**Product**
A robotic arc-welding gantry cell with a powered positioner that tilts and turns the work.

**Who needs it and why**
- Makers of loader and farm-machine frames, who weld heavy tacked frames in small batches.
- Today a crane turns each frame between seams, and the welder waits.
- We expect to build 12 cells a year.

**The work**
- Up to 2,000 kg, within a cylinder 2.1 m across and 0.4 m deep. Its centre of mass may lie 300 mm off the turning axis.
- Seams on the open face and all round are welded in one clamping.
- Tilt at 17°/s, turn at 30°/s.

**The welding head**
- Carries 6 kg of torch equipment on an ISO 9409-1-40-4-M6 flange.
- Returns the wire tip to within ±0.5 mm.
- Travels at least 5.5 m along the line at 500 mm/s, and crosses it at 150 mm/s, to clear the crane's way and reach assemblies waiting on the trolley.

**Site and interfaces**
- Existing flat slab, no pits. At most 13 t without work.
- 4.8 m clear height. All motion within 9.5 × 13 m.
- A walkway 1.1 m wide between the turning work and the gantry's base.
- The buyer's loading trolley: rail centres 1,710 mm apart; it carries work up to 1.3 m ahead of its wheels.
- 400 V three-phase, 63 A. 500 A MIG/MAG, wire from 250 kg drums 520 mm across.

**Duty and upkeep**
- Two shifts among spatter and grinding dust.
- Plant maintenance must be able to change every motor, reducer and bearing as a purchased part.
- ISO 10218-2 and IEC 60204-1 apply.

**Cost**
Mid-priced capital equipment: buyers pay for accuracy and uptime, not for appearance.

**Our means**
Fabrication, machining and assembly shops; regional suppliers of castings, forgings, gears, sheet metal, plastics, heat treatment and coatings; catalogue dealers.

---

**What the frame asks of the cell**

Two loads govern. The work weighs 2,000 kg × 9.81 = 19.6 kN and may sit 300 mm off its turning axis, which asks 5.9 kN m to turn it. The welding head is light, but has to come back to ±0.5 mm over a wide area. The gantry is therefore sized for stiffness, the positioner for torque.

**One column, with the arm hanging over the work**

An arm standing beside the track would need about 3.5 m of reach to the far edge of the work. A portal would be stiffer: over a 7 m span, the same beam would sag about 0.2 mm under the carriage. It needs a second 8.4 m track beyond the positioner, though. I choose one column with a cantilever boom, and hang a six-axis arm under a carriage on the boom.

The boom is a box of 10 mm S355 plate, 600 mm wide, 885 mm deep at the root and 600 mm from the kink outward. Carriage and arm weigh an estimated 750 kg, or 7.4 kN, up to 4.14 m from the root. With the smaller section throughout, FL³/3EI gives 0.6 mm. The 920 × 700 mm column, with 12 mm walls, adds about 0.4 mm by leaning. This millimetre repeats with carriage position, so calibration can remove it.

There is no vertical slide. With the work laid flat, its seams lie 790 to 1,190 mm above the floor. The shoulder is at 2,660 mm. With the torch pointing down, the wrist must reach 1,490 mm below the shoulder for the lowest seam; its range is 800 + √(1,030² + 150²) = 1,841 mm. The carriage travels from x = 1,890 to 4,690 mm and covers the work's 2,060 to 4,160 mm. Low seams on upright work are turned up first.

**Holding the overhang without a counterweight**

Carriage and arm alone put 7.4 kN × 4.16 m = 31 kN m about the near rail. Across the 1,200 mm gauge that is 26 kN, or 6.4 kN for each of four blocks. Profile rails hold upward as well as downward, so size 45 rails, eight blocks and an anchored bed replace a counterweight.

The track motor, 25:1 gearbox and 90 mm pinion could give more than the rack takes, so the rack's 8 kN is the rating. About 5 t moving at 1 m/s² needs 5 kN. At 500 mm/s the motor turns at 2,650 rpm. The mass carries ½ × 4,950 × 0.5² = 619 J; with the rotor I estimate 880 J. Two 620 J shock absorbers at each end take it, provided the limit switch has cut the drive: 8 kN pushing on through their 50 mm stroke would add 400 J and overload them.

**An L that leaves the work open**

A cradle borne at both ends would be stiffer, but its second pedestal would stand in the 1.25 m walkway. An L keeps that side free. The price, with the work's centre 300 mm out, is 19.6 kN × 2.49 m = 49 kN m of overhang on the tilt ring. Even with the whole L, an estimated 1,770 kg, placed at the faceplate's centre, the total is 87 kN m. Its 24 M20 screws on a 630 mm circle then see at most 4M/nD = 23 kN each.

The long leg is a 750 × 450 mm box of mostly 10 mm plate. The work bends it at the knee with up to 19.6 × 2.07 = 40.6 kN m, about 11 N/mm², and deflects it about 0.3 mm.

The faceplate lies 770 mm from the tilt axis, which stands 1,560 mm high. The work's rim sweeps √(770² + 1,050²) = 1,302 mm, 258 mm clear of the floor. The trolley stops stand short of the axis for the same reason. Directly below it their tops would be 1,370 mm away, and the long leg's corner sweeps 1,372 mm. Where they stand, the distance is 1,424 mm.

**Torque without lost motion**

With the work's centre right on the faceplate, tilting asks 15.1 kN m. The L adds an estimated 11 kN m, and the 300 mm offset brings the sum to √(26.1² + 5.9²) = 26.8 kN m. Two 5.5 kW motors with 100:1 gearboxes and 27-tooth pinions on a 148-tooth ring are rated 31.2 kN m together, limited by the gearboxes. Two 2 kW drives give the faceplate 7.3 kN m.

One larger drive per axis would leave backlash. At module 6 the teeth have 0.6 mm of play, which becomes 0.6 × 1,302/444 = 1.8 mm at the work's rim. Paired drives are held against each other while positioning, and pull together under load.

**An arm that maintenance can open**

A complete bought arm is the usual choice at twelve a year. It loses here because its axis units are often closed to the plant's fitters. This arm uses catalogue motors, reducers and bearings in our own housings.

J2 is the hard joint. Stretched out, an estimated 82 kg centred 0.9 m out, plus 6 kg at 2.0 m, asks (73.8 + 12) × 9.81 = 842 N m. A 9.55 N m motor through 121:1 at 82% gives 948 N m. J1 to J3 use cycloidal reducers with their own main bearings; J4 to J6 use lighter strain wave units. The J5 and J6 motors sit in the fork and drive through belts.

**Plate for the machine, castings for the arm**

At this volume, frames of cut S355 plate and sawn sections need no tooling. Welding distorts them, so seats are milled after stress relief: rail strips go from 20 to 16 mm in their lanes, and the bolted flanges are faced to 30 mm.

The arm's hollow, curved housings suit sand casting, whose patterns are affordable for small batches. Base and turret are cast iron. Upper arm, elbow and fork are A356 aluminium, because J2 carries them. Draft, cores and 3 mm of machining stock shape them. Forearm tube, hub and wrist are turned from 6061-T6. Spur pinions are hobbed from 42CrMo4. Belt covers and connector box are printed in PA12, which needs no mould.

**Keeping 500 A out of the bearings**

Welding current must not return through balls and races. A copper ring under the faceplate feeds four brushes of 25 × 32 mm: 500 A over 32 cm² is 16 A/cm². From there an insulated 95 mm² cable, bars along the track and a sliding shoe lead back to the source.

Energy chains serve both slides. The arm's motor cables pass through hollow J1; four go on inside the upper arm, and two of those through hollow J4. Wire runs in a roller-lined conduit, an estimated 14.9 m long, so an assist feeder stands over the drum.

**Building and reaching it again**

The trolley rails and the positioner go in first. The track bed is levelled on jack screws, anchored and grouted; then come rails, saddle, column and boom. The boom's twelve M24 bolts are tightened from inside the column. The arm is assembled on the bench and bolted up inverted. The positioner's gearboxes come out from behind, the brushes through a hatch. Folded covers shield the track's rails from spatter, and each arm brake has a release button. The track's rack and the boom's rails and rack lie open; their covers aren't in the model yet.

**Checked against the brief**

- **Work:** met for torque and clearance. Tilt needs 26.8 of 31.2 kN m, turning 5.9 of 7.3 kN m; the specified cylinder clears floor and stops. The tilt ring's supplier must still confirm the 87 kN m of overhang.
- **Seams in one clamping:** access to be tested on real frames. Beyond about 80° of J5 the torch cable presses on the fork, and near 110° its coupling touches, so programs must turn J6 first.
- **Tool load and flange:** the pattern is as specified; the 6 kg isn't shown until the hoses are counted. J2 has 948 − 842 = 106 N m of its rating left for the pull of the hoses, which is to be tested.
- **±0.5 mm:** to be tested. The slides have single pinions with 0.3 mm nominal play, so their mesh must be set close or approached from one side. Estimated first modes of 4.6 Hz for the gantry and 5.8 Hz for the loaded positioner call for gentle ramps.
- **Travel and speeds:** met by gearing: 6.62 m, 500 and 150 mm/s, 17 and 30°/s.
- **Site:** met only with a height limit set in the controller. The carriage tops out at 4.27 m, but with J2 at 155° and the forearm upright the torch could rise to 2,660 + 725 + 1,496 = 4,881 mm. Motion with the arm stretched is about 8.3 × 11.5 m, and the walkway 1.25 m. Mass is estimated at 11.8 t of the 13 t allowed (gantry 5.0, track 3.1, L 1.8, headstock 1.6, floor parts 0.3), to be weighed before release.
- **Slab:** anchors to be tested. Ignoring the headstock's weight and middle anchors, its rear pair sees about 33 kN each from the overhang, and the tilting torque adds up to 12 kN to one of them.
- **Trolley:** met. Rail centres are 1,710 mm apart, and the faceplate is 1.18 m beyond the stops.
- **Supply:** needs a lockout set in the controller. The 63 A supply gives 43.6 kVA; the controller may draw 25 kVA and the arc 19.5 kW before losses. The controller must therefore lock out rapid moves while the arc burns. What the source's losses leave for the drives is still to be worked out, and the lockout set to it.
- **Wire and current:** met for the 250 kg drum and the 500 A source and torch. The duty cycle that the 95 mm² return cable bears at 500 A has to be worked out.
- **Upkeep:** motors, reducers and bearings are purchased parts, but the gearboxes' pinions are shrunk on and three wrist bearings sit in retaining compound. How the plant's fitters pull and refit them must be laid down and tried.
- **Two-shift life and standards:** missed for holding the tilt, for guarding and for keeping spatter and dust off the open racks and boom rails; the rest is to be tested and assessed. Covers must be added over the track's rack and the boom's rails and rack. The model still lacks a fence with interlocked gates, and screens against the arc; they must be added to meet ISO 10218-2. Tilt has no hard stop, and one drive alone can't hold the full load: 26.8/5.48 = 4.9 kN m at its gearbox exceeds the 4.5 kN m peak. Nobody may stand under loaded work. Before release, each tilt drive must be made strong enough, from its brake to the ring's teeth, to catch and hold the full load alone. Still to be worked out are the torque of catching it at 17°/s and, from that, the brake, gearbox, pinion and teeth. Holding alone takes 4,900/100 = 49 N m at the motor, before losses, and 26.8/0.444 = 60 kN at the teeth. The gearboxes are 240 mm wide and stand 265 mm apart, so larger ones change the headstock too. The model still has the weaker tilt drives.
- **Cost:** not costed; parts and hours must be priced before release.

One delay remains by choice: the gantry backs off 3 m, at least 6 s, before the work turns over.

design.py (build123d, millimetres) builds the pieces and their assembly, and ends with product, the parts list, where each made piece names the folder of its shop programs. Part 1 of 7:

FILE: design.py
"""Travelling-column welding gantry: floor track, boom carriage, inverted six-axis arm and a two-axis L-positioner."""
import math
from bisect import bisect
from collections import namedtuple
from contextlib import contextmanager
from functools import cache
from itertools import accumulate

from build123d import *


def rect(x0, x1, y0, y1):
    return [(x0, y0), (x1, y0), (x1, y1), (x0, y1)]


def grid(xs, ys):
    return [(x, y) for x in xs for y in ys]


def pair(half, centre=0):
    return (centre - half, centre + half)


def row(count, pitch, centre=0):
    return [centre + pitch * (k - (count - 1) / 2) for k in range(count)]


def polar(radius, angle, centre=(0, 0)):
    return (centre[0] + radius * math.cos(math.radians(angle)), centre[1] + radius * math.sin(math.radians(angle)))


def ring(circle, count, start=0, centre=(0, 0)):
    return [polar(circle / 2, start + 360 * k / count, centre) for k in range(count)]


def moved(points, dx, dy):
    return [(x + dx, y + dy) for x, y in points]


Fold = namedtuple("Fold", "t start heading steps z0 z1")  # a sheet's centre line; steps: (straight, bend to the left, centre radius)


def fold(t, corners, inner, z0, z1):
    """A folded sheet whose centre line runs through the corners."""
    ways = [math.degrees(math.atan2(b[1] - a[1], b[0] - a[0])) for a, b in zip(corners, corners[1:])]
    bends = [(b - a + 180) % 360 - 180 for a, b in zip(ways, ways[1:])] + [0]
    backs = [0] + [(inner + t / 2) * math.tan(math.radians(abs(bend) / 2)) for bend in bends]
    steps = [(math.dist(a, b) - backs[k] - backs[k + 1], bends[k], inner + t / 2) for k, (a, b) in enumerate(zip(corners, corners[1:]))]
    return Fold(t, corners[0], ways[0], steps, z0, z1)


# ---------------------------------------------------------------- standard parts
CLEAR = {3: 3.4, 4: 4.5, 5: 5.5, 6: 6.6, 8: 9, 10: 11, 12: 13.5, 16: 17.5, 20: 22, 24: 26}  # ISO 273 medium
PITCH = {3: 0.5, 4: 0.7, 5: 0.8, 6: 1, 8: 1.25, 10: 1.5, 12: 1.75, 16: 2, 20: 2.5, 24: 3}
CAP_HEAD = {3: (5.5, 2.5), 4: (7, 3), 5: (8.5, 4), 6: (10, 5), 8: (13, 6), 10: (16, 8), 12: (18, 10), 16: (24, 14), 20: (30, 17)}  # ISO 4762: head, key
BUTTON_HEAD = {4: (7.6, 2.2, 2.5), 5: (9.5, 2.75, 3), 6: (10.5, 3.3, 4), 8: (14, 4.4, 5)}  # ISO 7380: head, height, key
HEX_HEAD = {5: (8, 3.5, 4.7), 12: (18, 7.5, 10.8), 16: (24, 10, 14.8), 20: (30, 12.5, 18), 24: (36, 15, 21.5)}  # ISO 4017, 4032: flats, head, nut
KEY = {14: (5, 2), 19: (6, 2.5), 24: (8, 3), 35: (10, 3), 40: (12, 3), 70: (20, 4.5)}  # DIN 6885: width, height over the shaft
WASHER = {5: (5.3, 10, 1), 6: (6.4, 12, 1.6), 10: (10.5, 20, 2), 12: (13, 24, 2.5)}  # ISO 7089: bore, outside, thickness
ANCHOR_HEIGHT, ANCHOR_RESIN = {12: 30, 20: 70}, {12: 8, 20: 20}  # over the slab
FLUSH_HEAD = 2.24  # ISO 10642, in diameters
CABLE_HOLE = 15
KEY_ROOM = 0.3
FIT, LARGE_FIT = 0.03, 0.09  # taken off a shaft or spigot that slides into its bore
PRESS, LEAD_IN = 0.02, 0.5  # the interference of dowels and bearing rings; the chamfer of a seat
EDGE_BREAK = 0.3  # taken off cut edges that a hand meets
Pin = namedtuple("Pin", "d length head")  # a locating pin between two blind holes; head: what stands out of its seat
BOOM_PIN, ARM_PIN, PIN_ROOM = Pin(20, 40, 20), Pin(12, 32, 14), 1
RUN = 0.3  # between the parts of a sealed unit
FACING, POCKET, POCKET_R = 3, 2, 10  # milled out of a weldment for a ring or a block, and for a gearbox; the cutter's radius
FLANGE_STOCK = 5  # faced off the bolted flanges of saddle, column and boom once they are welded
CENTRING = 0.1  # taken off the spigot of a slewing ring
CUT_PLAY = 0.5  # taken off a spigot that a laser-cut ring goes over
MARK, MARK_DEPTH = 3.5, 2  # the dimples that an axis is zeroed by
NIPPLE, NIPPLE_SPOT = 6, 14  # DIN 71412 A; its spot face

Servo = namedtuple("Servo", "text pilot circle screw flange shaft reach length torque kg")  # by flange size
SERVO = {180: Servo("5.5 kW 400 V, to 3000 rpm", 114.3, 200, 12, 18, 35, 79, 310, 35, 28), 130: Servo("2 kW 400 V, to 4000 rpm", 110, 145, 8, 12, 24, 55, 215, 9.55, 10.5),
         80: Servo("1 kW 400 V, to 6000 rpm", 70, 90, 6, 8, 19, 40, 160, 3.18, 3.6), 60: Servo("400 W 200 V, one cable, to 6000 rpm", 50, 70, 5, 6, 14, 30, 117, 1.27, 1.7)}
SERVO_PILOT, MOTOR_PLUG = 3, (9, 18, 16)  # the plug of a 60 flange motor
RACK_MODULE, RACK_SIZE, RACK_HOLE_AT, RACK_SINK = 3, 29, 10, 9
Gear = namedtuple("Gear", "module teeth width hub hub_length bore set_screw shrink", defaults=(0, 0))  # shrink: taken off its bore
RACK_PINION, TILT_PINION, FACE_PINION = Gear(RACK_MODULE, 30, 28, 66, 16, 40, shrink=0.04), Gear(6, 27, 58, 120, 26, 70, shrink=0.07), Gear(6, 18, 46, 76, 20, 40, shrink=0.04)
J1_PINION, J1_WHEEL = Gear(2.5, 22, 27, 44, 12, 24, 5), Gear(2.5, 72, 20, 0, 0, 60)
J4_PINION, J4_WHEEL = Gear(1.5, 30, 10, 32, 9, 14, 4), Gear(1.5, 48, 12, 62, 15, 36)
END_WASHER, END_RECESS, SHAFT_END = (15, 8), (16, 8.5), 9  # wider than the shaft, and deep; the shaft ends so far inside its pinion
END_SCREWS = {40: [(0, 0)], 70: grid((0,), pair(17))}  # by shaft
Gearbox = namedtuple("Gearbox", "ratio bears size pilot circle screw shaft reach length motor kg pinion")  # bears: rated and peak N m
GEARBOX = {"Track": Gearbox(25, (640, 1150), 142, 130, 165, 10, 40, 96, 190, 180, 19, RACK_PINION), "Small": Gearbox(70, (640, 1150), 142, 130, 165, 10, 40, 79, 150, 130, 17, RACK_PINION),
           "Tilt": Gearbox(100, (3000, 4500), 240, 200, 300, 16, 70, 95, 290, 180, 68, TILT_PINION), "Face": Gearbox(70, (640, 1150), 160, 130, 190, 10, 40, 79, 150, 130, 18, FACE_PINION)}
GEARBOX_PILOT = 12
Cycloid = namedtuple("Cycloid", "ratio bears flange body output z0 z1 length case_holes case_screw out_holes out_screw bore motor kg")
CYCLOID = {"J1": Cycloid(36.75, (980, 2450), 280, 230, 190, 35, 60, 72, ring(255, 8, 22.5), 12, ring(150, 9), 12, 60, 130, 19.5),
           "J2": Cycloid(121, (1570, 3920), 240, 200, 165, 30, 55, 100, ring(220, 12, 15), 10, ring(125, 10), 12, 0, 130, 22),
           "J3": Cycloid(121, (600, 1500), 185, 150, 125, 20, 40, 70, ring(168, 12, 15), 8, ring(95, 8), 10, 0, 80, 9)}
J1_INPUT, J1_INPUT_TOP, J1_INPUT_HOLES = 100, 85, ring(82, 6)
Wave = namedtuple("Wave", "size ratio bears flange thick case_holes case_screw body depth face length bore shaft output out_holes out_screw input in_holes in_screw grams")
WAVE = {"J4": Wave(32, 50, (76, 216), 147, 11, ring(132, 12, 15), 5, 115, 32.5, 25, 65.5, 36, 44, 97, ring(72, 12), 5, 54, ring(45, 6), 4, (3060, 900, 400)),
        "J5": Wave(20, 80, (44, 96), 95, 8, ring(84, 12, 15), 3, 74, 25.5, 19, 51.5, 21, 26, 62, ring(46, 8, 22.5), 4, 34, ring(27.5, 6), 3, (938, 276, 120)),
        "J6": Wave(17, 50, (16, 34), 84, 7, ring(74, 12, 15), 3, 64, 28.5, 20, 56.5, 19, 24, 54, ring(40, 12, 15), 3, 32, ring(25.5, 6), 3, (680, 200, 120))}
Guide = namedtuple("Guide", "width height waist count pitch screw sink top gap wide body flange length steel holes thread kg_m kg")  # ISO 12090 profile rails
GUIDE = {45: Guide(45, 38, 33, 74, 105, 12, 17, 60, 9.5, 120, 86, 22, 171, 129, grid(pair(40), pair(50)), 12, 10.4, 3.7),
         35: Guide(34, 29, 25, 48, 80, 8, 12, 48, 7.5, 100, 68, 18, 138, 106, grid(pair(31), pair(41)), 10, 6.3, 2.1)}
RACK_LINE, RACK_BEARS = RACK_SIZE - RACK_MODULE, (8000, 14000)  # rated and peak N
Rack = namedtuple("Rack", "teeth screws dowels")
RACK, RACK_DOWEL = {"Track": Rack(852, row(76, 105), row(8, 1050)), "Boom": Rack(325, row(26, 120), [*pair(420, -1020), *pair(420, 1020)])}, (8, 40)
BACKLASH = 0.05  # in modules, on each gear
Slew = namedtuple("Slew", "module teeth bore race z0 z1 height inner_holes outer_holes screw grip kg")  # grip: under the sunk screws' heads
SLEW = {"Tilt": Slew(6, 148, 560, 716, 21, 73, 91, ring(630, 24, 7.5), ring(790, 24, 7.5), 20, 45, 170), "Face": Slew(6, 112, 420, 540, 17, 59, 76, ring(470, 18, 10), ring(600, 18, 10), 16, 40, 88)}
SLEW_STEP = 4  # the gear ring's centring bore is so much wider than the race
PULLEY_TEETH, BELT_PITCH, BELT_WIDTH, PULLEY_HUB = 30, 5, 9, 7  # HTD 5M
PULLEY_R = PULLEY_TEETH * BELT_PITCH / (2 * math.pi)
MITRE_TEETH, MITRE_R, MITRE_FRONT, MITRE_BACK = 24, 24, 19.5, 34.5  # module 2, from the apex
CHAIN_HEIGHT, CHAIN_R, CHAIN_PITCH = 60, 200, 90
BUFFER_D, BUFFER_LENGTH = 50, 80  # on the boom
Absorber = namedtuple("Absorber", "thread pitch body reach rod button nut")  # reach: of the button, from the body; button and nut: across and thick
ABSORBER, ABSORBER_WALL = Absorber(33, 1.5, 108, 80, 10, (25, 14), (41, 7)), 30  # on the track; the upright that it is screwed through
STOP_SIDE, STOP_H, STOP_HOLES, STOP_SINK = 80, 100, grid((35,), pair(22)), 45  # holes: from its face; the screws' heads bear at STOP_SINK
SENSOR, SENSOR_HOLES, SENSOR_SINK = (60, 40, 40), grid(pair(20), (0,)), 30
EAR = 6  # the screws of trough, tray and chain ends
P_CLIP, P_CLIP_AXIS, P_CLIP_SCREW = 20, 12.8, 17.5  # bundle; its height, and its distance from the screw
LUG_T, LUG_SCREW = {"Earth": 2, "Return": 4, "Lid": 1}, {"Earth": 8, "Return": 8, "Lid": 5}
STOP_PIN = (32, 30, 16, 18)  # its buffer and its stud, across and long
SEALS = {"J1": (55, 80, 8), "J4": (33, 45, 7)}  # DIN 3760 A

# ---------------------------------------------------------------- floor track
TRACK_X, GAUGE, TRACK_END = -70, 1200, 1430
SECTION = 4200  # two of them
TRACK_JOINT = TRACK_END - SECTION
TRACK_AHEAD = 540
TRACK_RANGE = (2 * TRACK_JOINT - TRACK_AHEAD, TRACK_AHEAD)
FEET = row(5, 970)
PLATE = 20  # pads, soles, strips and end plates
BEAM = (200, 400, 6)
BEAM_Z = 2 * PLATE + BEAM[1] / 2
STRIP_T, STRIP_LENGTH = 16, SECTION / 2  # what is left of a strip in its lanes; two strips a beam
RAIL_Z = 2 * PLATE + BEAM[1] + STRIP_T
SOLE_X, ANCHOR_X, JACK_Y, PAD = (-110, 180), 145, 80, rect(-180, 195, -130, 130)
FOOT_ANCHORS, FOOT_JACKS = [(ANCHOR_X, 0), (-ANCHOR_X, JACK_Y)], [(ANCHOR_X, -JACK_Y), (ANCHOR_X, JACK_Y), (-ANCHOR_X, -JACK_Y)]
SOLE_EAR, GROUT_WINDOW = 240, (150, 150)
SOLE_WINDOW = (150, 700)  # under the beam, between the feet
RAIL_STRIP_X, RACK_STRIP_X, RACK_BACK_X = (-88, 88), (-190, 88), -161  # outward from the rail: the rack's strip reaches over the beam's inner web
END_PLATE_X, SPLICE_HOLES, BED_EARTH = (-170, 100), grid((-135,), (220, 300, 380)), (-135, 140)
SLEEPER, SLEEPER_Z = (80, 60, 6), 90
LUG_X, LUG_Z, COVER_SCREWS_Z = (100, 167), (290, 430), (320, 400)
COVER = fold(3, [(LUG_X[1] + 1.5, 275), (LUG_X[1] + 1.5, 475), (LUG_X[1] - 92, 568.5), (-65, 568.5)], 6, 1 - SECTION / 2, SECTION / 2 - 1)
EARTH_BAR_T, EARTH_BAR_Z, STRAP_Z, STRAP_HOLES = 10, (130, 270), 150, pair(60)
INSULATOR, INSULATORS_Z = (30, 25), (150, 250)
EARTH_BAR_X = BEAM[0] / 2 + INSULATOR[1]
TROUGH_Z, TROUGH_SCREWS_X = SLEEPER_Z + SLEEPER[1] / 2, pair(130)
TROUGH = fold(2, [(-160, 90), (-160, 1), (160, 1), (160, 90)], 3, 1 - SECTION / 2, SECTION / 2 - 1)
TROUGH_INLET = (200, 150, (0, FEET[-1] - 330))
SUPPLY, SUPPLY_AT, SUPPLY_ANCHORS = (240, 160, 260), (-330, 1600), grid(pair(140), (0,))
FLAG = (160, 113, 12)  # its switch opens 80 before the buffer
TROLLEY_RAILS_X, TROLLEY_RAIL_END, TROLLEY_RAIL_LENGTH = (2150, 3860), 170, 4000
TROLLEY_BAR, TROLLEY_BASE, TROLLEY_STOP = 40, (170, 15), (90, 175, 20)
TROLLEY_ANCHORS = grid(pair(58), row(5, 900, TROLLEY_RAIL_LENGTH / 2))
DUCT, DUCT_Y, DUCT_X = (150, 60, 4), 2700, (510, 5900)

# ---------------------------------------------------------------- saddle and deck
BOGIE_Z, BOGIE, BOGIE_Y, BLOCKS_Y = RAIL_Z + GUIDE[45].top - FACING, (1360, 340, 30), 350, pair(88)  # the bogies stand under the column's walls
ABSORBER_AT = GUIDE[45].top + (BOGIE[2] - FACING) / 2  # over the strip: it meets the middle of the bogie's edge, above the guide block's end cap
BEARER, BEARER_LENGTH, OUTRIGGER, OUTRIGGERS_X, DECK_Y = (120, 60), 1050, 60, (-290, 330), (-960, 1060)  # solid bars
OUTRIGGER_Y = (BOGIE_Y + BEARER[0] / 2, -DECK_Y[0])
DECK_Z = BOGIE_Z + BOGIE[2] + BEARER[1]
DECK_T, SEAT_T = 20, 30
DECK_TOP = DECK_Z + DECK_T
SEAT, CABLE_WINDOW = (1060, 860), (700, 440)
FOOT_BOLTS = grid(row(5, 200), pair(392)) + grid(pair(497), row(3, 130))
FRONT_DECK = [(-1190, DECK_Y[0]), (590, DECK_Y[0]), (590, -440), (-540, -440), (-540, -300), (-1190, -300)]
REAR_DECK = rect(-330, 590, 440, DECK_Y[1])
DECK_SCREWS_Y = (480, 930)
DRIVE_PLATE, DRIVE_SCREWS, DRIVE_HOLE = (200, 290, 20), grid(pair(70), pair(118)), 190
DRIVE_Y, TONGUE = 600, (300, 770)  # the rear bogie's tongue for the track drive: width, end
DRIVE_EYES = grid((0,), pair(118))  # for lifting eyes
TRACK_PINION_X = TRACK_X - GAUGE / 2 - RACK_BACK_X + RACK_LINE + RACK_MODULE * RACK_PINION.teeth / 2
TRACK_CHAIN = dict(width=200, fixed=TRACK_JOINT - SECTION / 2 + FEET[-1], loop=1090, mouth=700, floor=TROUGH_Z + TROUGH.t, top=DECK_Z, ears=TROUGH_SCREWS_X)
CHAIN_SCREWS = grid((75,), pair(45))
HANGER_X, HANGER_T = 720, 15
HANGER = [(-170, 155), (160, 155), (160, 950), (-30, 950), (-30, 660), (-170, 660)]
SHOE, SHOE_AT = (140, 60), (40, 215)
TRACK_SENSOR_AT = (-120, 178)
DRUM_AT, DRUM_D, DRUM_H, HOOD_H = (285, -680), 520, 720, 370
POSTS_X, POSTS_Y, POST, POST_H = (20, 550), (-938, -475), (40, 40, 2), 640
GUARD_RAIL = (30, 30, 2)
MAST_TOP, MAST, MAST_ARM_T = 1950, (33.7, 2.6), 10
MAST_CLAMP, MAST_CLAMPS = (20, 12), grid((0,), (100, 540))
MAST_AT = (POSTS_X[0], POSTS_Y[0] + (POST[1] - MAST[0]) / 2 - POST[2])  # two screws press it against the far wall of its post
ASSIST_WIRE, ASSIST_SCREWS = 50, grid((-70, 0), (0,))
ASSIST = (200, 110, 200)
CABINET, CABINET_AT = (540, 420, 1780), (-870, -670)
CABINET_FEET = grid(pair(220), pair(160))
STAY, STAY_FROM, STAY_LENGTH, STAY_SCREW = (50, 50, 3), -200, 680, 640
SOURCE, SOURCE_AT, COOLER_H = (330, 560, 620), (40, 750), 440
APPLIANCE_FEET = grid(pair(120), pair(220))

# ---------------------------------------------------------------- column and boom
COLUMN, COLUMN_T, FLANGE_T = (920, 700), 12, 30
COLUMN_Z = (DECK_Z + SEAT_T + FLANGE_T, 3800)
HEAD_X, HEAD_Z, KNEE_Z = 490, 2830, 2630
HEAD_LAP = 100  # the front wall runs on behind the head flange, and is welded to it inside and out
COLUMN_DIAPHRAGMS, DIAPHRAGM_T = (1600, 2100, 2590), 8
LOOM_X, LOOM_Y, LOOM_Z = -200, -56, 3400  # the cables up the column and along the boom
LOOM = {"hose": (31, 32), "boom": (4, 14), "arm power": (-17, 20), "arm signals": (-37, 12), "switch": (-54, 6), "lamp": (-72, 7)}  # lane, diameter
LOOM_CLAMP, LOOM_SCREWS = (-275, -175, 32), grid((-255,), pair(55, LOOM_Y - 15))
BACKING = (40, 40, 4)  # corner angles
HATCHES = {"Head": (540, 860, 3320), "Foot": (400, 400, 1250)}  # width, height, level
HATCH_LAP = 30
COLUMN_INLET, WELDING_INLET = (240, 140, (-60, 820)), (120, (200, 820))
RETURN_INLET, COLUMN_EARTH = (50, (65, 810)), (-270, 980)
COLUMN_FRONT = fold(COLUMN_T, [(COLUMN[0] / 2 - 6, COLUMN_Z[0]), (COLUMN[0] / 2 - 6, KNEE_Z), (HEAD_X - 6, HEAD_Z), (HEAD_X - 6, HEAD_Z + HEAD_LAP)], 40, COLUMN_T - COLUMN[1] / 2, COLUMN[1] / 2 - COLUMN_T)
NAME_PLATE = rect(-260, 325, 3330, 3635)
BOOM_X, BOOM_WIDTH, BOOM_T = (HEAD_X + 2 * FLANGE_T, 5590), 600, 10
BOOM_TOP, BOOM_ROOT_Z, BOOM_KINK = 3770, 2885, (3850, 3170)
BOOM_BOLTS = grid(pair(220), row(5, 175, 3330)) + grid(pair(75), (3680,))
BOOM_DOWELS = grid(pair(100), (2980,))
BOOM_DIAPHRAGMS = (1400, 2600, 3950, 4800)
BOOM_FLOOR = fold(BOOM_T, [(BOOM_X[0] + 0.5, BOOM_ROOT_Z + 5), (BOOM_KINK[0], BOOM_KINK[1] + 5), (BOOM_X[1], BOOM_KINK[1] + 5)], 25, BOOM_T - BOOM_WIDTH / 2, BOOM_WIDTH / 2 - BOOM_T)
CARRIAGE_X, BOOM_RANGE = 3990, (-2100, 700)
BOOM_MID = CARRIAGE_X + sum(BOOM_RANGE) / 2
BOOM_RAILS_Z, BOOM_RACK_Z, BOOM_RAIL_Y = (3260, 3690), 3455, BOOM_WIDTH / 2 + STRIP_T
BOOM_PINION_Z = BOOM_RACK_Z + RACK_LINE + RACK_MODULE * RACK_PINION.teeth / 2
TRAY_X, TRAY_Y = (665, 5575), -145
TRAY = fold(2, [(-115, 125), (-115, 1), (115, 1), (115, 125)], 3, *TRAY_X)
TRAY_SCREWS_X, TRAY_SCREWS_Y = row(6, 900, 3000), pair(97)
TRAY_STOP, TRAY_STOPS_X = (140, 30, 12), row(5, 900, 2930)
CONDUIT_LANE, CONDUIT_R = 56, 300  # in the chain; its least bend elsewhere
CONDUIT_EYE = (-250, TRAY_Y + CONDUIT_LANE)  # on the column's cap
BOOM_OUTLET = (3130, 150)
BOOM_CHAIN = dict(width=150, fixed=TRAY_SCREWS_X[3], loop=5150, mouth=CARRIAGE_X + 300, floor=BOOM_TOP + TRAY.t, top=4240, ears=TRAY_SCREWS_Y)
LAMP_SHELF, LAMP_Z, LAMP_POLE, LAMP_H = (110, 80, 10), 3545, 520, 710
LAMP_AT = (BOOM_X[1] + BOOM_T + LAMP_SHELF[0] / 2, (LAMP_SHELF[1] - BOOM_WIDTH) / 2)
LAMP_INLET = (LAMP_AT[1], LAMP_Z - 70)
BOOM_STRIP_W, BOOM_SENSOR_Z = 60, 3790

# ---------------------------------------------------------------- boom carriage
CARRIAGE_W, CARRIAGE_T, CARRIAGE_Y = 960, 25, BOOM_RAIL_Y + GUIDE[35].top - FACING
BUFFER_AT = CARRIAGE_Y + CARRIAGE_T / 2 - BOOM_RAIL_Y  # over the strip: it meets the middle of the carriage's edge
ARM_Y, ARM_Z = 540, 3160
ARM_PLATE_Z = (ARM_Z - FACING, ARM_Z - FACING + CARRIAGE_T)
ROOF_Z, ROOF_T = BOOM_CHAIN["top"], 25
ROOF = [(-480, -420), (480, -420), (480, 80), (640, 80), (640, 260), (480, 420), (-480, 420), (-640, 260), (-640, 80), (-480, 80)]
ARM_PLATE = [(-520, 312), (520, 312), (520, 470), (320, 770), (-320, 770), (-520, 470)]
HOSE_HOLES, HOSE_HOLE = grid(pair(385), (ARM_Y,)), 90
ENTRIES = {"Arm": (((-18, 0), 20), ((12, 0), 12)), "Welding": (((-15, 0), 32), ((22, 0), 12))}  # what passes them: place, diameter
BLOCKS_X, GUSSETS_X, ROOF_GUSSETS_X = pair(380), pair(280), pair(440)
DROP_POST, DROP_POSTS_X, DROP_Y, FOOT_BAR, FOOT_BAR_Z = (70, 50, 4), pair(100), -380, (450, 120, 12), 3825

# ---------------------------------------------------------------- arm
POSE = dict(J1=-25, J2=-34, J3=33, J4=-77, J5=52, J6=-160)
LIMITS = dict(J1=(-170, 170), J2=(-90, 155), J3=(-175, 85), J4=(-190, 190), J5=(-120, 120), J6=(-200, 200))
SHOULDER, UPPER_ARM, ELBOW_OFFSET, FOREARM, FLANGE_X = (160, 500), 800, 150, 1030, 100
STOCK = 3  # left on castings for machining
BASE, BASE_FLANGE, BASE_TOP, BASE_ROOF = 400, 25, 215, 193
BASE_BOLTS, BASE_DOWELS = grid(pair(165), pair(165)), [(-110, 172), (110, -172)]
BOX_SEAT, BOX_Z, BOX_SCREWS, BOX_WINDOW = 182, 105, grid(pair(34), pair(34)), 50
BOX, BOX_DEPTH, BOX_WALL = (-55, 125, -60, 60), 90, 4
BOX_ENTRY = 46
ARM_LOOM = {"J1": ((-8, -13), 10), "J2": ((8, -13), 10), "J3": ((14, 0), 9), "J4": ((8, 12), 7), "J5": ((-8, 12), 7), "J6": ((-14, 0), 7)}  # place in the entry, diameter
LID_EARTH, BASE_EARTH, EARTH_SLOT = (-37, -10), (-36, 16), (16, 48)
LID_SCREWS = grid((BOX[0] + 7, BOX[1] - 7), pair(BOX[3] - 7))
BOARD, BOARD_AT, BOARD_Z, BOARD_HOLES = (56, 90, 1.6), (82, 0), 12, grid(pair(23), pair(40))
BOARD_PLUGS, BUTTON_PLUG = grid((0,), pair(28)), (1.9, 40)
SOCKETS, SOCKET_D, PLUG_LENGTH, LID_T = grid((0,), pair(28)), 40, 50, 3
RELEASE_BUTTONS, BUTTON_DEPTH, BATTERY_AT = grid(pair(11, 53), row(3, 24)), 23, (100, 0)  # one button a brake
TURRET_D, TURRET_Z, CHEEK_Y, CHEEK_R = 330, (225, 345), (-45, 22), 130
J1_MOTOR_X = -J1_WHEEL.module * (J1_WHEEL.teeth + J1_PINION.teeth) / 2
J1_STOP_R, J1_STOP_Z, SKIRT_STOP = 185, 220, (163, 241)  # where the base's stop pin stands; radius and height of the turret's
ARM_STOPS, SEGMENT_T = {"J2": (140, LIMITS["J2"][1] - 90, LIMITS["J2"][0] + 270), "J3": (112, 90 - LIMITS["J3"][0], 450 - LIMITS["J3"][1])}, 10  # the pin's radius, and the arc that is barred to it
TURRET_NIPPLES, ELBOW_NIPPLES, WRIST_NIPPLES, WRIST_BACK = grid((0,), pair(80)), grid(pair(44), (-ELBOW_OFFSET,)), grid((0,), pair(14)), 47  # filler and drain of each gear room
ELBOW_MARK, HUB_MARK, FORK_MARK, WRIST_MARK, FLANGE_MARK = 162, 6, (59, 52), 63.5, 4
LINER_D, J4_LINER, TIGHT = 56, (34, 28), 0.06  # outside and bore; their interference
J2_CLIP_R, J3_CLIP = 82, (107.5, 225)  # where the loom is held: radius, and angle
ARM_SIDE = -100  # the faces on which the upper arm turns
UPPER_ARM_ROWS = [(-125, -125, 125, 4, 96, 5, 50), (10, -125, 125, 4, 96, 5, 50), (110, -106, 106, 6, 96, 4.5, 50), (230, -78, 72, 10, 96, 3.5, 50), (400, -70, 56, 12, 96, 3, 50),
                  (580, -70, 60, 10, 96, 3.5, 50), (700, -88, 86, 6, 96, 4.5, 50), (790, -100, 100, 4, 96, 5, 50), (900, -100, 100, 4, 96, 5, 50)]
UPPER_ARM_WALL, UPPER_ARM_FLOOR, UPPER_ARM_RIM, SPIGOT = 8, 22, 98, 5
UPPER_ARM_EYES = {"J2": (0, 152, 190), "J3": (UPPER_ARM, 118, 152)}  # place, opening, cap
CAP_H, HOSE_CLAMP = 12, (33, 34)  # the clamp's bore, and its height over the cap
HOSE_CLAMP_SCREWS = grid((0,), pair(30))
STOP_BOSS_FEET = (24, 19)  # radii of the stop bosses of J2 and J3 in the wall
STOP_PAD, STOP_PAD_SLOPE = (90, 38), 14  # ties the J2 stop's boss to the eye's floor from inside: its radii at eye and boss, and its run-out
GREASE_WAY = 22  # to the reducers' plugs
UPPER_ARM_PORTS, PORT_D, PORT_Z = grid((190, 630), (-3,)), 36, (11.5, 19.5)  # cable ways
ELBOW_R, ELBOW_Y, J3_MOTOR_Y, J4_BACK, J4_SEAT, J4_DRUM_R = 102, (-60, 45), -10, 88, 170, 74.5
J4_MOTOR_Z = J4_WHEEL.module * (J4_WHEEL.teeth + J4_PINION.teeth) / 2
FEEDER_SCREWS, FEEDER, FEEDER_AT = [polar(91, a) for a in (100, 140, 180)], (230, 170, 120), (-150, 270)
FEEDER_HOLES = grid(pair(80), pair(55))
HUB_D, HUB_T, TUBE_BORE, TUBE_SPIGOT = 140, 15, 84, 100
TUBE_X = (J4_SEAT + WAVE["J4"].face + HUB_T, 690)
HUB_SCREWS, FORK_SCREWS = ring(122, 8, 22.5), ring(116, 8, 22.5)
FORK_BACK, FORK_SIDES, FORK_GAP, FORK_CROTCH = TUBE_X[1] - FOREARM, (-58, 73), 46, -96
FORK_ROWS = [(FORK_BACK - 5, -67, 67, -67, 67, 2, 0), (-320, -66, 66, -65, 67, 2.1, 0), (-275, -64, 64, -56, 68, 3.2, 0), (-200, -62, 62, -54, 69, 4.5, 0),
             (-100, -61, 61, -54, 69, 5, 0), (-10, -63, 63, -54, 69, 5, 0), (63, -63, 63, -54, 69, 5, 0)]
WRIST_MOTORS_X, MOTOR_WINDOW = {"J5": -150, "J6": -225}, 84
HAND_HOLE, HAND_HOLE_Y, HAND_HOLE_Z = 50, (47, 57), 7.5  # over each motor's plug: the wall that is left there
MOTOR_PLATE, MOTOR_PLATE_SCREWS = (88, 88, 6), grid(pair(35), pair(35))
BELT_COVER, BELT_COVER_H, BELT_COVER_WALL = [(-252, 0, 52), (0, 0, 52.5)], 35, 3
BELT_COVER_SCREWS = grid((-80,), pair(43.5)) + [(-295, 0)]
BELT_Z = 20  # over the fork's side
WRIST_BALL, WRIST_FLAT, WRIST_NOSE, WRIST_BORE, WRIST_FLOOR, J5_OUTPUT, J6_SEAT = 104, 37, 86, 55, 30, 35, 70
CARTRIDGE_SCREWS, SUPPORT, CROSS_BEARING = ring(63, 4, 45), (50, 72, 12), (15, 28, 7)  # 6910 and 6902
CROSS_BEARINGS_Z, CROSS_SHAFT_END = (-43, -58), -86
TOOL_HOLES, TOOL_PIN, TOOL_BORE = ring(40, 4, 45), (20, 0), (25, 6)  # ISO 9409-1-40-4-M6
FLANGE_SCREWS = [WAVE["J6"].out_holes[k] for k in (2, 3, 5, 6, 8, 9)]  # between the tool's holes
COLLISION, HOLDER_SCREWS = (76, 62), ring(62, 4)
HOLDER_T, HOLDER_W, HOLDER_KNEE, HOLDER_LEG, HOLDER_LEAN, TORCH_OUT = 6, 84, 64, 78, 15, 50  # the torch stands so far along the leg
HOLDER = fold(HOLDER_T, [(HOLDER_W / 2, HOLDER_T / 2), (-HOLDER_KNEE, HOLDER_T / 2), polar(HOLDER_LEG, 180 - HOLDER_LEAN, (-HOLDER_KNEE, HOLDER_T / 2))], HOLDER_T, *pair(HOLDER_W / 2))
TORCH_D, TORCH_COUPLING, TORCH_STRAIGHT, TORCH_BEND, TORCH_END = 32, 70, 160, (120, 22), 95

# ---------------------------------------------------------------- positioner
TILT_Y, TILT_Z, HEADSTOCK_X, HEADSTOCK_W, HEADSTOCK_T = 580, 1560, 5300, 1020, 15
HEADSTOCK_BASE, HEADSTOCK_BASE_T = (4900, 6320, 1180), 25
HEADSTOCK_FLOOR = PLATE + HEADSTOCK_BASE_T
HEADSTOCK_TOP, CROWN_R, CROWN_X, TOE = 2220, 850, 80, (270, 300)
HEADSTOCK_ANCHORS = grid((5030, 5600, 6190), pair(552))
HEADSTOCK_FRONT_TOP, LIFT_EYE = 2120, (45, 2165, 40)
HOOD_R, HOOD_T = 748.5, 3
HOOD_BACK = CROWN_X + 40 + HOOD_R
HOOD = Fold(HOOD_T, (0, HEADSTOCK_FRONT_TOP + 1.5), 0, [(CROWN_X + 40, -90, HOOD_R), (HEADSTOCK_FRONT_TOP - HOOD_R - 200, 0, 0)], 17 - HEADSTOCK_W / 2, HEADSTOCK_W / 2 - 17)
HOOD_BARS_Z, HOOD_SCREWS_Y = (260, 800, 1300), row(3, 400)
HEADSTOCK_OUTLET, HEADSTOCK_EARTH = (DUCT_X[1] - HEADSTOCK_X, 125, 130), (760, 260)
HEADSTOCK_RIB, HEADSTOCK_RIBS_Z = 250, pair(355, TILT_Z)  # behind the slewing ring
STOP_BUTTON_AT, STOP_BUTTON_SCREWS = (700, 1150), [(20, 27), (-20, -27)]  # on the far side
RATING_PLATE = rect(110, 480, 1275, 1520)
RATING_SCREWS = grid((130, 460), (1295, 1500))
CHART_PLATE, SIDE_CAP = rect(86, 342, 1059, 1237), (30, (417, 1707))
PINION_R = {kind: s.module * (s.teeth + GEARBOX[kind].pinion.teeth) / 2 for kind, s in SLEW.items()}
TWIN = {"Tilt": 6 * 360 / SLEW["Tilt"].teeth, "Face": 5 * 360 / SLEW["Face"].teeth}  # two pinions on each ring, so many degrees to either side
GUARD, GUARD_T, GUARD_LID = {"Tilt": (470, 115, 78), "Face": (360, 78, 62)}, 4, 3  # radius round the ring and round the pinions, height; the faceplate's
POINTER, POINTER_ANGLE, NIPPLE_Z = (40, 60, 3), 82, 40
KEY_WAYS = {"Tilt": (46, 395), "Face": (25, 235)}  # through which a key reaches the rings' sunk screws: diameter, radius
SHORT_X, SHORT_Y, SHORT_H, LEG_T = (4880, HEADSTOCK_X + 2 * FACING - SLEW["Tilt"].height), (145, 1900), 860, 10
END_BOLTS, END_PLUGS = grid((5030,), row(3, 355)), grid((5145,), pair(355))
FACE_X, SEAT_Y, LONG_H, FACEPLATE, FACEPLATE_BORE = 3110, 1450, 750, (1200, 30), 100
LONG_X, SEAT_END = (FACE_X - LONG_H / 2, SHORT_X[0]), 3650
FIXTURE_HOLES = ring(360, 8) + ring(820, 12, 15) + ring(1100, 24)
PLUG_SCREWS = ring(160, 4, 45)  # for a fixture's centring plug
WORK_BOLTS = [FIXTURE_HOLES[k] for k in (10, 11, 16, 17)]
SHORT_WEBS, LONG_WEBS = (1020, 1450), (3950, 4450)
KNEE_WINDOW, CENTRE_HOLE = (100, 160), 180  # cable ways
FACEPLATE_STOCK, LONG_HATCHES_X = 2, (FACE_X - 100, FACE_X + 375)
SLIP_RING, SLIP_RING_SCREWS = (180, 300, 8), ring(200, 8)
BRUSH, BRUSHES, BRUSH_BODY, BRUSH_AT = (25, 32), [polar(128, a) for a in row(4, 16, 180)], (64, 140), (-122, 0)
BRUSH_SCREWS, BRUSH_FLANGE = grid(pair(46), pair(55)), (112, 150, 10)


# ================================================================ features
CUT = Mode.SUBTRACT
FAR = 6000
STEEL, SHEET, ALLOY, GEAR_STEEL = "structural steel S355", "galvanised steel DX51D", "aluminium 6061-T6", "alloy steel 42CrMo4"
BLUE, ARM_BLUE, GUARD_BLUE, BLACK = "#1552c4 paint", "#1a5cd0 paint", "#12307c paint", "#1c1d20 paint"
PIECES, MAKERS = {}, {}


def made(name, material=STEEL, finish=BLUE, **more):
    """Lists a piece that the shop makes."""
    def listed(make):
        PIECES[name] = {"folder": name.lower().replace(" ", "_"), "material": material, "finish": finish, **more}
        MAKERS[name] = (cache(make), ())
        return MAKERS[name][0]
    return listed


def buy(name, text, make, *sizes, **more):
    """Lists a bought piece."""
    PIECES[name], MAKERS[name] = {"bought": text, **more}, (make, sizes)


def threads(d, points, z0, z1):
    return [{"male": False, "d": d, "pitch": PITCH[d], "from": [x, y, z0], "to": [x, y, z1]} for x, y in points]


def slab(outline, z1, z0=0, r=0, plane=Plane.XY, mode=Mode.ADD):
    """A polygon with corners of radius r, from z0 to z1."""
    with BuildSketch(plane.offset(z0)) as sketch:
        Polygon(*outline, align=None)
        if r:
            fillet(sketch.vertices(), r)
    extrude(sketch.sketch, amount=z1 - z0, dir=plane.z_dir, mode=mode)


def oblong(w, h, z1, z0=0, r=0, at=(0, 0), plane=Plane.XY, mode=Mode.ADD):
    slab(rect(*pair(w / 2, at[0]), *pair(h / 2, at[1])), z1, z0, r, plane, mode)


def window(w, h, at=(0, 0), r=40):
    oblong(w, h, 100, -1, r, at, mode=CUT)


def rods(d, z0, z1, points=((0, 0),), plane=Plane.XY, mode=Mode.ADD):
    with Locations(*[plane.location * Pos(x, y, (z0 + z1) / 2) for x, y in points]):
        Cylinder(d / 2, abs(z1 - z0), mode=mode)


def holes(d, points=((0, 0),), z0=-FAR, z1=FAR, plane=Plane.XY):
    rods(d, z0, z1, points, plane, CUT)


def turned(profile, rounds=(), plane=Plane.XY, mode=Mode.ADD):
    """A body of revolution from (radius, height) points; rounds: (index of a point, radius)."""
    with BuildSketch(Plane(plane.origin, x_dir=plane.x_dir, z_dir=-plane.y_dir)) as sketch:
        Polygon(*profile, align=None)
        for k, r in rounds:
            fillet(sketch.vertices().sort_by_distance((*profile[k], 0))[0], r)
    revolve(sketch.sketch, Axis(plane.origin, plane.z_dir), mode=mode)


def tube(section, length, z0=None):
    """A hollow section along z, about its middle unless z0 is given."""
    w, h, wall = section
    z0 = -length / 2 if z0 is None else z0
    oblong(w, h, z0 + length, z0, 2 * wall)
    oblong(w - 2 * wall, h - 2 * wall, z0 + length, z0, wall, mode=CUT)


def angle_bar(w, h, wall, length):
    slab([(0, 0), (w, 0), (w, wall), (wall, wall), (wall, h), (0, h)], length / 2, -length / 2)


def walk(sheet, side):
    """The corners and arcs of a folded sheet, side mm to the left of its centre line."""
    point, way = polar(side, sheet.heading + 90, sheet.start), sheet.heading
    for straight, bend, r in sheet.steps:
        yield (point, point := polar(straight, way, point))
        if bend:
            out = math.copysign(r, bend) - side
            centre = polar(out, way + 90, point)
            yield (point, polar(out, way - 90 + bend / 2, centre), point := polar(out, way - 90 + bend, centre))
            way += bend


def folded(sheet):
    left, right = list(walk(sheet, sheet.t / 2)), list(walk(sheet, -sheet.t / 2))
    with BuildSketch(Plane.XY.offset(sheet.z0)) as sketch:
        with BuildLine():
            for points in left + right + [(left[0][0], right[0][0]), (left[-1][-1], right[-1][-1])]:
                Line(*points) if len(points) == 2 else ThreePointArc(*points)
        make_face()
    extrude(sketch.sketch, amount=sheet.z1 - sheet.z0, dir=(0, 0, 1))


def break_edges(plate):
    """Round the outline and the windows of a flat blank, on both sides, and down its sharp outside corners."""
    under, top = plate.faces().filter_by(Plane.XY).sort_by(Axis.Z)
    angle = lambda point: sum(15 for a in range(5, 360, 15) if under.is_inside(polar(1, a, (point.X, point.Y))))
    chamfer(under.edges() + top.edges() + [edge for edge in plate.edges().filter_by(Axis.Z) if angle(edge.center()) < 135], EDGE_BREAK)


def break_rim(piece, sheet):
    """The same on a folded sheet: along both its ends and both its free edges."""
    ends = [edge for face in piece.faces().filter_by(Plane.XY) for edge in face.edges() if edge.length > 1.5 * sheet.t]
    tips = [point for side in pair(sheet.t / 2) for run in [list(walk(sheet, side))] for point in (run[0][0], run[-1][-1])]
    chamfer(ends + [piece.edges().filter_by(Axis.Z).sort_by_distance((*tip, sheet.z0))[0] for tip in tips], EDGE_BREAK)


def toothed(module, teeth, z0, z1, tip_radius=0.25):
    """Involute teeth of 20 degrees, the first on the x axis. The roots are what a hob with this tip radius, in modules, leaves."""
    pitch, pressure, corner = module * teeth / 2, math.radians(20), module * tip_radius
    base, tip, sunk = pitch * math.cos(pressure), pitch + module, 1.25 * module - corner
    land = module * (math.pi / 4 + BACKLASH / 2) - sunk * math.tan(pressure) - corner / math.cos(pressure)
    involute = lambda a: math.tan(a) - a
    flank = []  # radius, and angle from the middle of the tooth
    for normal in map(math.radians, (90, 55, 38, 28, 22) if corner else (90,)):
        depth = sunk + corner * math.sin(normal)
        aside = depth / math.tan(normal)
        flank.append((math.hypot(aside, pitch - depth), math.pi / teeth - math.atan2(aside, pitch - depth) + (aside - land - corner * math.cos(normal)) / pitch))
    for r in (flank[-1][0] + (tip - flank[-1][0]) * f for f in (0.2, 0.4, 0.6, 0.8, 1)):
        flank.append((r, module * (math.pi / 2 - BACKLASH) / (2 * pitch) + involute(pressure) - involute(math.acos(base / r))))
    edges, (root, foot), top = [], flank[0], flank[-1][1]
    for k in range(teeth):
        on = lambda r, angle: Vector(*polar(r, 360 * k / teeth + math.degrees(angle)))
        edges += [Edge.make_spline([on(r, side * angle) for r, angle in flank]) for side in (-1, 1)]
        edges.append(Edge.make_three_point_arc(on(tip, -top), on(tip, 0), on(tip, top)))
        edges.append(Edge.make_three_point_arc(on(root, foot), on(root, math.pi / teeth), on(root, 2 * math.pi / teeth - foot)))
    extrude(Pos(0, 0, z0) * Face(Wire.combine(edges)[0]), amount=z1 - z0, dir=(0, 0, 1))


def keyed_shaft(d, z0, z1, key_end, play=FIT):
    rods(d - play, z0, z1)
    slab(rect(0, d / 2 + KEY[d][1], *pair((KEY[d][0] - FIT) / 2)), key_end, z0)


def seat(d, floor, top, plane=Plane.XY):
    turned([(0, floor), (d / 2, floor), (d / 2, top - LEAD_IN), (d / 2 + LEAD_IN, top), (0, top)], plane=plane, mode=CUT)


def keyed_bore(d, z0, z1, shrink=0):
    holes(d - shrink, z0=z0, z1=z1)
    slab(rect(0, d / 2 + KEY[d][1] + KEY_ROOM, *pair(KEY[d][0] / 2)), z1, z0, mode=CUT)


def countersunk(d, points, top):
    with Locations(*[(x, y, top) for x, y in points]):
        CounterSinkHole(CLEAR[d] / 2, FLUSH_HEAD * d / 2, counter_sink_angle=90)


def hexagon(flats, z0, z1, mode=Mode.ADD):
    slab(ring(flats / math.cos(math.pi / 6), 6), z1, z0, mode=mode)


def face_at(origin, normal, across):
    return Plane(origin, x_dir=across, z_dir=normal)


ALONG_X, ALONG_Y = Plane.YZ, face_at((0, 0, 0), (0, 1, 0), (1, 0, 0))  # in ALONG_Y the second coordinate is -z
BELOW, BEHIND = face_at((0, 0, 0), (0, 0, -1), (1, 0, 0)), face_at((0, 0, 0), (-1, 0, 0), (0, 1, 0))  # the second coordinate is -y, and -z
Seat = namedtuple("Seat", "plane at d floor top cored fit", defaults=(0, False))  # a round cut from top down to floor; cored: the hole that is there before; fit: H7, with a lead-in
Flat = namedtuple("Flat", "plane box floor top across fit", defaults=(False, False))  # a milled face over (x0, x1, y0, y1), open at its ends in x, or across; fit: a side of it locates
Recess = namedtuple("Recess", "plane at spigot d floor top")  # a faced ring round a centring spigot
Pocket = namedtuple("Pocket", "plane box floor top entry")  # a face with walls all round; entry: the middle of a hole in it
Holes = namedtuple("Holes", "plane points d top depth")  # tapped where d is a thread's size, reamed where it is a dowel's


def machined(cuts):
    for cut in cuts:
        if isinstance(cut, Seat) and cut.fit:
            seat(cut.d, cut.floor, cut.top, Plane(cut.plane.location * Pos(*cut.at)))
        elif isinstance(cut, Seat):
            holes(cut.d, [cut.at], cut.floor, cut.top, cut.plane)
        elif isinstance(cut, Recess):
            turned(rect(cut.spigot / 2, cut.d / 2, cut.floor, cut.top), plane=Plane(cut.plane.location * Pos(*cut.at)), mode=CUT)
        elif isinstance(cut, (Flat, Pocket)):
            slab(rect(*cut.box), cut.top, cut.floor, POCKET_R * isinstance(cut, Pocket), cut.plane, CUT)
        else:
            holes(cut.d, cut.points, cut.top - cut.depth, cut.top, cut.plane)


def flange_face(outline, top=0):
    """The stock on the joint face of a rectangular flange: on its top at this height, or else on its underside."""
    (x0, y0), _, (x1, y1), _ = outline
    plane, y0, y1 = (Plane.XY, y0, y1) if top else (BELOW, -y1, -y0)
    return Flat(plane, (x0 - 2, x1 + 2, y0 - 2, y1 + 2), top, top + FLANGE_STOCK)


def blob(circles, shrink=0):
    """The outline stretched round two circles (x, y, r), shrunk all round."""
    (x0, y0, r0), (x1, y1, r1) = [(x, y, r - shrink) for x, y, r in circles]
    way = math.degrees(math.atan2(y1 - y0, x1 - x0))
    out = math.degrees(math.acos((r0 - r1) / math.dist((x0, y0), (x1, y1))))
    a = [polar(r0, way + turn, (x0, y0)) for turn in (out, 180, -out)]
    b = [polar(r1, way + turn, (x1, y1)) for turn in (-out, 0, out)]
    return Wire([Edge.make_three_point_arc(*a), Edge.make_line(a[2], b[0]), Edge.make_three_point_arc(*b), Edge.make_line(b[2], a[0])])


def drafted(circles, levels, plane=Plane.XY):
    """A cast web or pad: the blob at each (height, shrink)."""
    return Solid.make_loft([plane.location * Pos(0, 0, z) * blob(circles, shrink) for z, shrink in levels], ruled=True)


def section(x, y0, y1, z0, z1, n, mid, slope):
    """The outline across X at x: y0 to y1 wide at height mid, z0 to z1 high. n: 2 an ellipse, 6 nearly square. Both halves lean in from mid by slope, the draft."""
    y, half, edges = (y0 + y1) / 2, (y1 - y0) / 2, []
    for high in (z1 - mid, z0 - mid):
        lean = min(slope * abs(high), 0.6 * half)
        turns = [k * math.pi / 400 for k in range(401)]
        rise = [abs(math.sin(t)) ** (2 / n) if 0 < k < 400 else 0 for k, t in enumerate(turns)]
        fine = [Vector(x, y + (half - lean * r) * math.copysign(abs(math.cos(t)) ** (2 / n), math.cos(t)), mid + high * r) for t, r in zip(turns, rise)]
        run = [0, *accumulate((b - a).length for a, b in zip(fine, fine[1:]))]
        spots = [(bisect(run, s := run[-1] * k / 12) - 1, s) for k in range(1, 12)]
        points = [fine[0], *(fine[i] + (fine[i + 1] - fine[i]) * ((s - run[i]) / (run[i + 1] - run[i])) for i, s in spots), fine[-1]]
        ways = [Vector(0, -lean, way * high).normalized() * (run[-1] / 12) for way in (1, -1)]
        edges.append(Edge.make_spline(points, ways, parameters=list(range(13)), scale=False))
    return Wire(edges)


def barrel(s, depth):
    """Rows that close the end s over depth as a barrel about z, which narrows at its tip for draft."""
    x, y0, y1, z0, z1, n, mid = s
    y, out = (y0 + y1) / 2, []
    for f in (0.12, 0.2, 0.3, 0.4, 0.5, 0.6, 0.7, 0.8, 0.87, 0.93, 0.97, 0.99, 1):
        fz = 1 - (1 - f) ** 4 * 1.3
        out.append((x + depth * (1 - math.sqrt(1 - f * f)), y + (y0 - y) * f, y + (y1 - y) * f, mid + (z0 - mid) * fz, mid + (z1 - mid) * fz, n, mid))
    return out


def even(rows):
    """Rows at even steps, on curves that pass through the given ones and never overshoot them."""
    steps = [math.hypot(b[0] - a[0], max(abs(v - u) for u, v in zip(a[1:5], b[1:5]))) for a, b in zip(rows, rows[1:])]
    rates = [[(v - u) / h for u, v in zip(a, b)] for a, b, h in zip(rows, rows[1:], steps)]
    slopes = [rates[0], *([2 * p * q / (p + q) if p * q > 0 else 0 for p, q in zip(a, b)] for a, b in zip(rates, rates[1:])), rates[-1]]
    out, count = [], min(max(round(sum(steps) / 15), 20), 40)
    for i in range(count):
        s, k = i * sum(steps) / (count - 1), 0
        while k < len(steps) - 1 and s > steps[k]:
            s, k = s - steps[k], k + 1
        t, h = s / steps[k], steps[k]
        out.append([(1 + 2 * t) * (1 - t) ** 2 * a + t * (1 - t) ** 2 * h * p + t * t * (3 - 2 * t) * b + t * t * (t - 1) * h * q for a, b, p, q in zip(rows[k], rows[k + 1], slopes[k], slopes[k + 1])])
    return out


def sculpted(rows, wall=0, start=0, end=0, draft=2):
    """A smooth solid along X through rows (x, y0, y1, z0, z1, n, mid), its ends closed as barrels of these radii. With wall: the room inside."""
    if wall:
        near = [(rows[max(k - 1, 0)], rows[min(k + 1, len(rows) - 1)]) for k in range(len(rows))]
        rows = [(r[0], *(r[i] + wall * math.hypot(1, (b[i] - a[i]) / (b[0] - a[0])) * (1 if i % 2 else -1) for i in range(1, 5)), *r[5:]) for r, (a, b) in zip(rows, near)]
    if start:
        rows = barrel((rows[0][0] + wall, *rows[0][1:]), start - wall) + rows[1:]
    if end:
        rows = rows[:-1] + barrel((rows[-1][0] - wall, *rows[-1][1:]), wall - end)[::-1]
    rows = even(rows)
    near = [(rows[max(k - 1, 0)], rows[min(k + 1, len(rows) - 1)]) for k in range(len(rows))]
    steep = [min(math.hypot(1, max(abs(b[1] - a[1]), abs(b[2] - a[2])) / (b[0] - a[0])), 4) for a, b in near]
    return Solid.make_loft([section(*r, math.tan(math.radians(draft)) * s) for r, s in zip(rows, steep)])

# ================================================================ bought parts
@cache
def make_cap_screw(d, length):
    head, key = CAP_HEAD[d]
    with BuildPart() as screw:
        turned([(0, -length), (d / 2, -length), (d / 2, 0), (head / 2, 0), (head / 2, 0.9 * d), (head / 2 - 0.1 * d, d), (0, d)])
        hexagon(key, 0.45 * d, d, CUT)
    return screw.part


@cache
def make_button_screw(d, length):
    head, height, key = BUTTON_HEAD[d]
    with BuildPart() as screw:
        turned([(0, -length), (d / 2, -length), (d / 2, 0), (head / 2, 0), (head / 2, 0.15 * height), (0.4 * head, 0.65 * height), (0.65 * key, height), (0, height)])
        hexagon(key, 0.4 * height, height, CUT)
    return screw.part


@cache
def make_hex_bolt(d, length):
    with BuildPart() as bolt:
        hexagon(HEX_HEAD[d][0], 0, HEX_HEAD[d][1])
        rods(d, -length, 0)
    return bolt.part


@cache
def make_flush_screw(d, length):
    with BuildPart() as screw:
        turned([(0, -length), (d / 2, -length), (d / 2, -0.62 * d), (FLUSH_HEAD * d / 2, 0), (0, 0)])
        hexagon(2 * d / 3, -0.35 * d, 0, CUT)
    return screw.part


@cache
def make_tapping_screw(d, length):
    with BuildPart() as screw:
        turned([(0, -length), (0.2 * d, -length), (d / 2, d - length), (d / 2, 0), (0.97 * d, 0), (0.97 * d, 0.75 * d), (0, 0.75 * d)], [(5, 0.4 * d)])
        oblong(d, 0.2 * d, d, 0.3 * d, mode=CUT)
        oblong(0.2 * d, d, d, 0.3 * d, mode=CUT)
    return screw.part


@cache
def make_set_screw(d, length):
    with BuildPart() as screw:
        turned([(0, -length), (0.38 * d, -length), (d / 2, 0.12 * d - length), (d / 2, 0), (0, 0)])
        hexagon(d / 2, -0.4 * length, 0, CUT)
    return screw.part


@cache
def make_anchor(d):
    """With the resin that fills its hole in the plate. Its end in the slab is left off"""
    with BuildPart() as stud:
        rods(d, 0, ANCHOR_HEIGHT[d])
        rods(CLEAR[d] - 0.1, 0, ANCHOR_RESIN[d])
    return stud.part


@cache
def make_nut(d):
    with BuildPart() as nut:
        hexagon(HEX_HEAD[d][0], 0, HEX_HEAD[d][2])
        holes(d)
    return nut.part


@cache
def make_washer(d):
    bore, outside, t = WASHER[d]
    with BuildPart() as washer:
        turned(rect(bore / 2, outside / 2, 0, t))
    return washer.part


@cache
def make_dowel(d, length):
    with BuildPart() as pin:
        turned([(0, 0), (0.42 * d, 0), (d / 2, 0.2 * d), (d / 2, length - 0.2 * d), (0.42 * d, length), (0, length)])
    return pin.part


@cache
def make_diamond_pin(d, length, head):
    """Its head bears on two lands, along y."""
    with BuildPart() as pin:
        add(make_dowel(d, length))
        for side in (-1, 1):
            slab([(0.35 * d * side, 0), (0, 0.7 * d), (d * side, 0.7 * d), (d * side, -0.7 * d), (0, -0.7 * d)], head, mode=CUT)
    return pin.part


@cache
def make_stop_pin():
    d, length, stud, reach = STOP_PIN
    with BuildPart() as pin:
        turned([(0, -reach), (stud / 2, -reach), (stud / 2, 0), (d / 2, 0), (d / 2, length - 1), (d / 2 - 1, length), (0, length)])
        hexagon(10, length - 10, length, CUT)
    return pin.part


@cache
def make_grease_nipple():
    with BuildPart() as nipple:
        hexagon(7, 0, 3)
        turned([(0, -5.5), (NIPPLE / 2, -5.5), (NIPPLE / 2, 3), (2.3, 4), (2.3, 6), (3.25, 7.5), (3.25, 8.5), (2, 10.5), (0, 10.5)])
    return nipple.part


@cache
def make_shaft_seal(d, outside, width):
    """Its oil side looks up."""
    r, rim = d / 2, outside / 2
    with BuildPart() as seal:
        turned([(r + 0.5, 0), (rim, 0), (rim, width), (rim - 1.5, width), (rim - 1.5, 2), (r + 2.5, 2), (r + 2.5, width - 1), (r + 0.8, width - 1), (r, width - 2), (r, width - 2.5), (r + 0.5, width - 4)])
    return seal.part


@cache
def make_insulator():
    d, length = INSULATOR
    with BuildPart() as post:
        rods(d, 0, length)
        rods(8, -10, 0)
        holes(8, z0=length - 13, z1=length)
    return post.part


def stud(d, length, pitch=0, z=0):
    return [{"male": True, "d": d, "pitch": pitch or PITCH[d], "from": [0, 0, z], "to": [0, 0, z - length]}]


@cache
def make_bearing_ring(bore, outside, width, inner):
    third = (outside - bore) / 6
    with BuildPart() as race:
        if inner:
            turned([(bore / 2, 0), (bore / 2 + third, 0), (bore / 2 + third, width), (bore / 2, width)])
        else:  # with the balls and their seals
            turned([(outside / 2, 0), (outside / 2, width), (outside / 2 - third, width), (outside / 2 - third, width - 0.3), (bore / 2 + third + 0.05, width - 0.3),
                    (bore / 2 + third + 0.05, 0.3), (outside / 2 - third, 0.3), (outside / 2 - third, 0)])
    return race.part


for bore_d in (12, 20):
    buy(f"Anchor M{bore_d}", f"bonded anchor rod M{bore_d}, 8.8, with injection resin", make_anchor, bore_d, material="steel", finish="zinc steel",
        threads=[{"male": True, "d": bore_d, "pitch": PITCH[bore_d], "from": [0, 0, ANCHOR_HEIGHT[bore_d]], "to": [0, 0, ANCHOR_RESIN[bore_d]]}])
for bore_d in (5, 12, 20):
    buy(f"Nut M{bore_d}", f"ISO4032 M{bore_d}", make_nut, bore_d)
for bore_d in WASHER:
    buy(f"Washer M{bore_d}", f"ISO7089 M{bore_d}", make_washer, bore_d)
for pin_d, pin_length in (BOOM_PIN[:2], ARM_PIN[:2], RACK_DOWEL, (6, 12)):
    buy(f"Dowel {pin_d}x{pin_length}", f"ISO2338 {pin_d}x{pin_length}", make_dowel, pin_d, pin_length)
for pin_d, pin_length, pin_head in (BOOM_PIN, ARM_PIN):
    buy(f"Diamond pin {pin_d}x{pin_length}", f"hardened diamond locating pin {pin_d} x {pin_length}", make_diamond_pin, pin_d, pin_length, pin_head, material="tool steel", finish="ground steel")
for joint_name, seal_size in SEALS.items():
    buy(f"{joint_name} seal", "rotary shaft seal {} x {} x {}, type A, nbr".format(*seal_size), make_shaft_seal, *seal_size, material="rubber", finish="black rubber")
buy("Stop pin", "stop pin 32 x 30 with a polyurethane sleeve and an M16 stud", make_stop_pin, material="steel", finish="blackened steel", grams=150, threads=stud(*STOP_PIN[2:]))
buy("Grease nipple", "straight cone-head grease fitting M6", make_grease_nipple, material="zinc steel", finish="zinc steel", grams=3.1, threads=stud(NIPPLE, 5.5))
buy("Insulator", "busbar stand-off insulator 30 x 25, M8 stud and M8 insert", make_insulator, material="bakelite", finish="#8a2a1e plastic", grams=45, threads=stud(8, 10) + threads(8, [(0, 0)], INSULATOR[1], INSULATOR[1] - 13))
for part_name, is_inner in (("inner ring", True), ("outer ring", False)):
    buy(f"Cross bearing {part_name}", "BEARING 6902", make_bearing_ring, *CROSS_BEARING, is_inner)
    buy(f"Support bearing {part_name}", "ball bearing 6910-2RS, 50 x 72 x 12", make_bearing_ring, *SUPPORT, is_inner, material="bearing steel", finish="bright steel", grams=50 if is_inner else 80)


def motor_levels(size):
    """Where stator, brake and encoder end, and the radii of case and rotor."""
    length = SERVO[size].length
    return round(0.62 * length), round(0.84 * length), length, size / 2 - 1.5, round(0.27 * size)


def socket_z(size):
    return motor_levels(size)[0] - 0.15 * size - 1


@cache
def make_motor_stator(size):
    m, (stator, _, _, r, rotor) = SERVO[size], motor_levels(size)
    with BuildPart() as case:
        oblong(size, size, m.flange, r=0.1 * size)
        rods(m.pilot - FIT, -SERVO_PILOT, 0)
        turned([(0, m.flange), (r - 1, m.flange), (r - 1, 2 * m.flange), (r, 2 * m.flange), (r, stator), (0, stator)])
        oblong(0.18 * size, 0.3 * size, stator - 2, stator - 0.3 * size, r=0.03 * size, at=(0.53 * size, 0))  # power socket
        if size == 60:
            holes(10, [(0, socket_z(size))], 0.62 * size - 6, size, ALONG_X)
        holes(CLEAR[m.screw], ring(m.circle, 4, 45), 0, m.flange)
        holes(m.shaft + RUN)
        holes(2 * rotor + 2 * RUN, z0=2 * m.flange, z1=stator - m.flange)
    return case.part


@cache
def make_motor_rotor(size):
    m, (stator, brake, end, r, rotor) = SERVO[size], motor_levels(size)
    with BuildPart() as shaft:
        keyed_shaft(m.shaft, -m.reach, brake + 5, -SERVO_PILOT - 3)
        rods(2 * rotor, 2 * m.flange + RUN, stator - m.flange - RUN)
        rods(1.5 * r, stator + 1, stator + 4)  # brake disc
        rods(r, brake + 3, brake + 5)  # code disc
    return shaft.part


@cache
def make_motor_brake(size):
    m, (stator, brake, _, r, _) = SERVO[size], motor_levels(size)
    with BuildPart() as coil:
        turned([(r - 0.5, stator), (r - 0.5, brake - 2), (r - 2.5, brake), (m.shaft / 2 + 1, brake), (m.shaft / 2 + 1, stator + 4 + RUN), (0.8 * r, stator + 4 + RUN), (0.8 * r, stator)])
    return coil.part


@cache
def make_motor_encoder(size):
    _, brake, end, r, _ = motor_levels(size)
    with BuildPart() as cap:
        turned([(0.8 * r, brake), (0.76 * r, end), (0, end), (0, brake + 7), (0.6 * r, brake + 7), (0.6 * r, brake)], [(1, 0.04 * size)])
        if size > 60:
            rods(0.14 * size, 0.65 * r, 1.1 * r, [(0, (brake + end) / 2)], ALONG_X)  # signal socket
    return cap.part
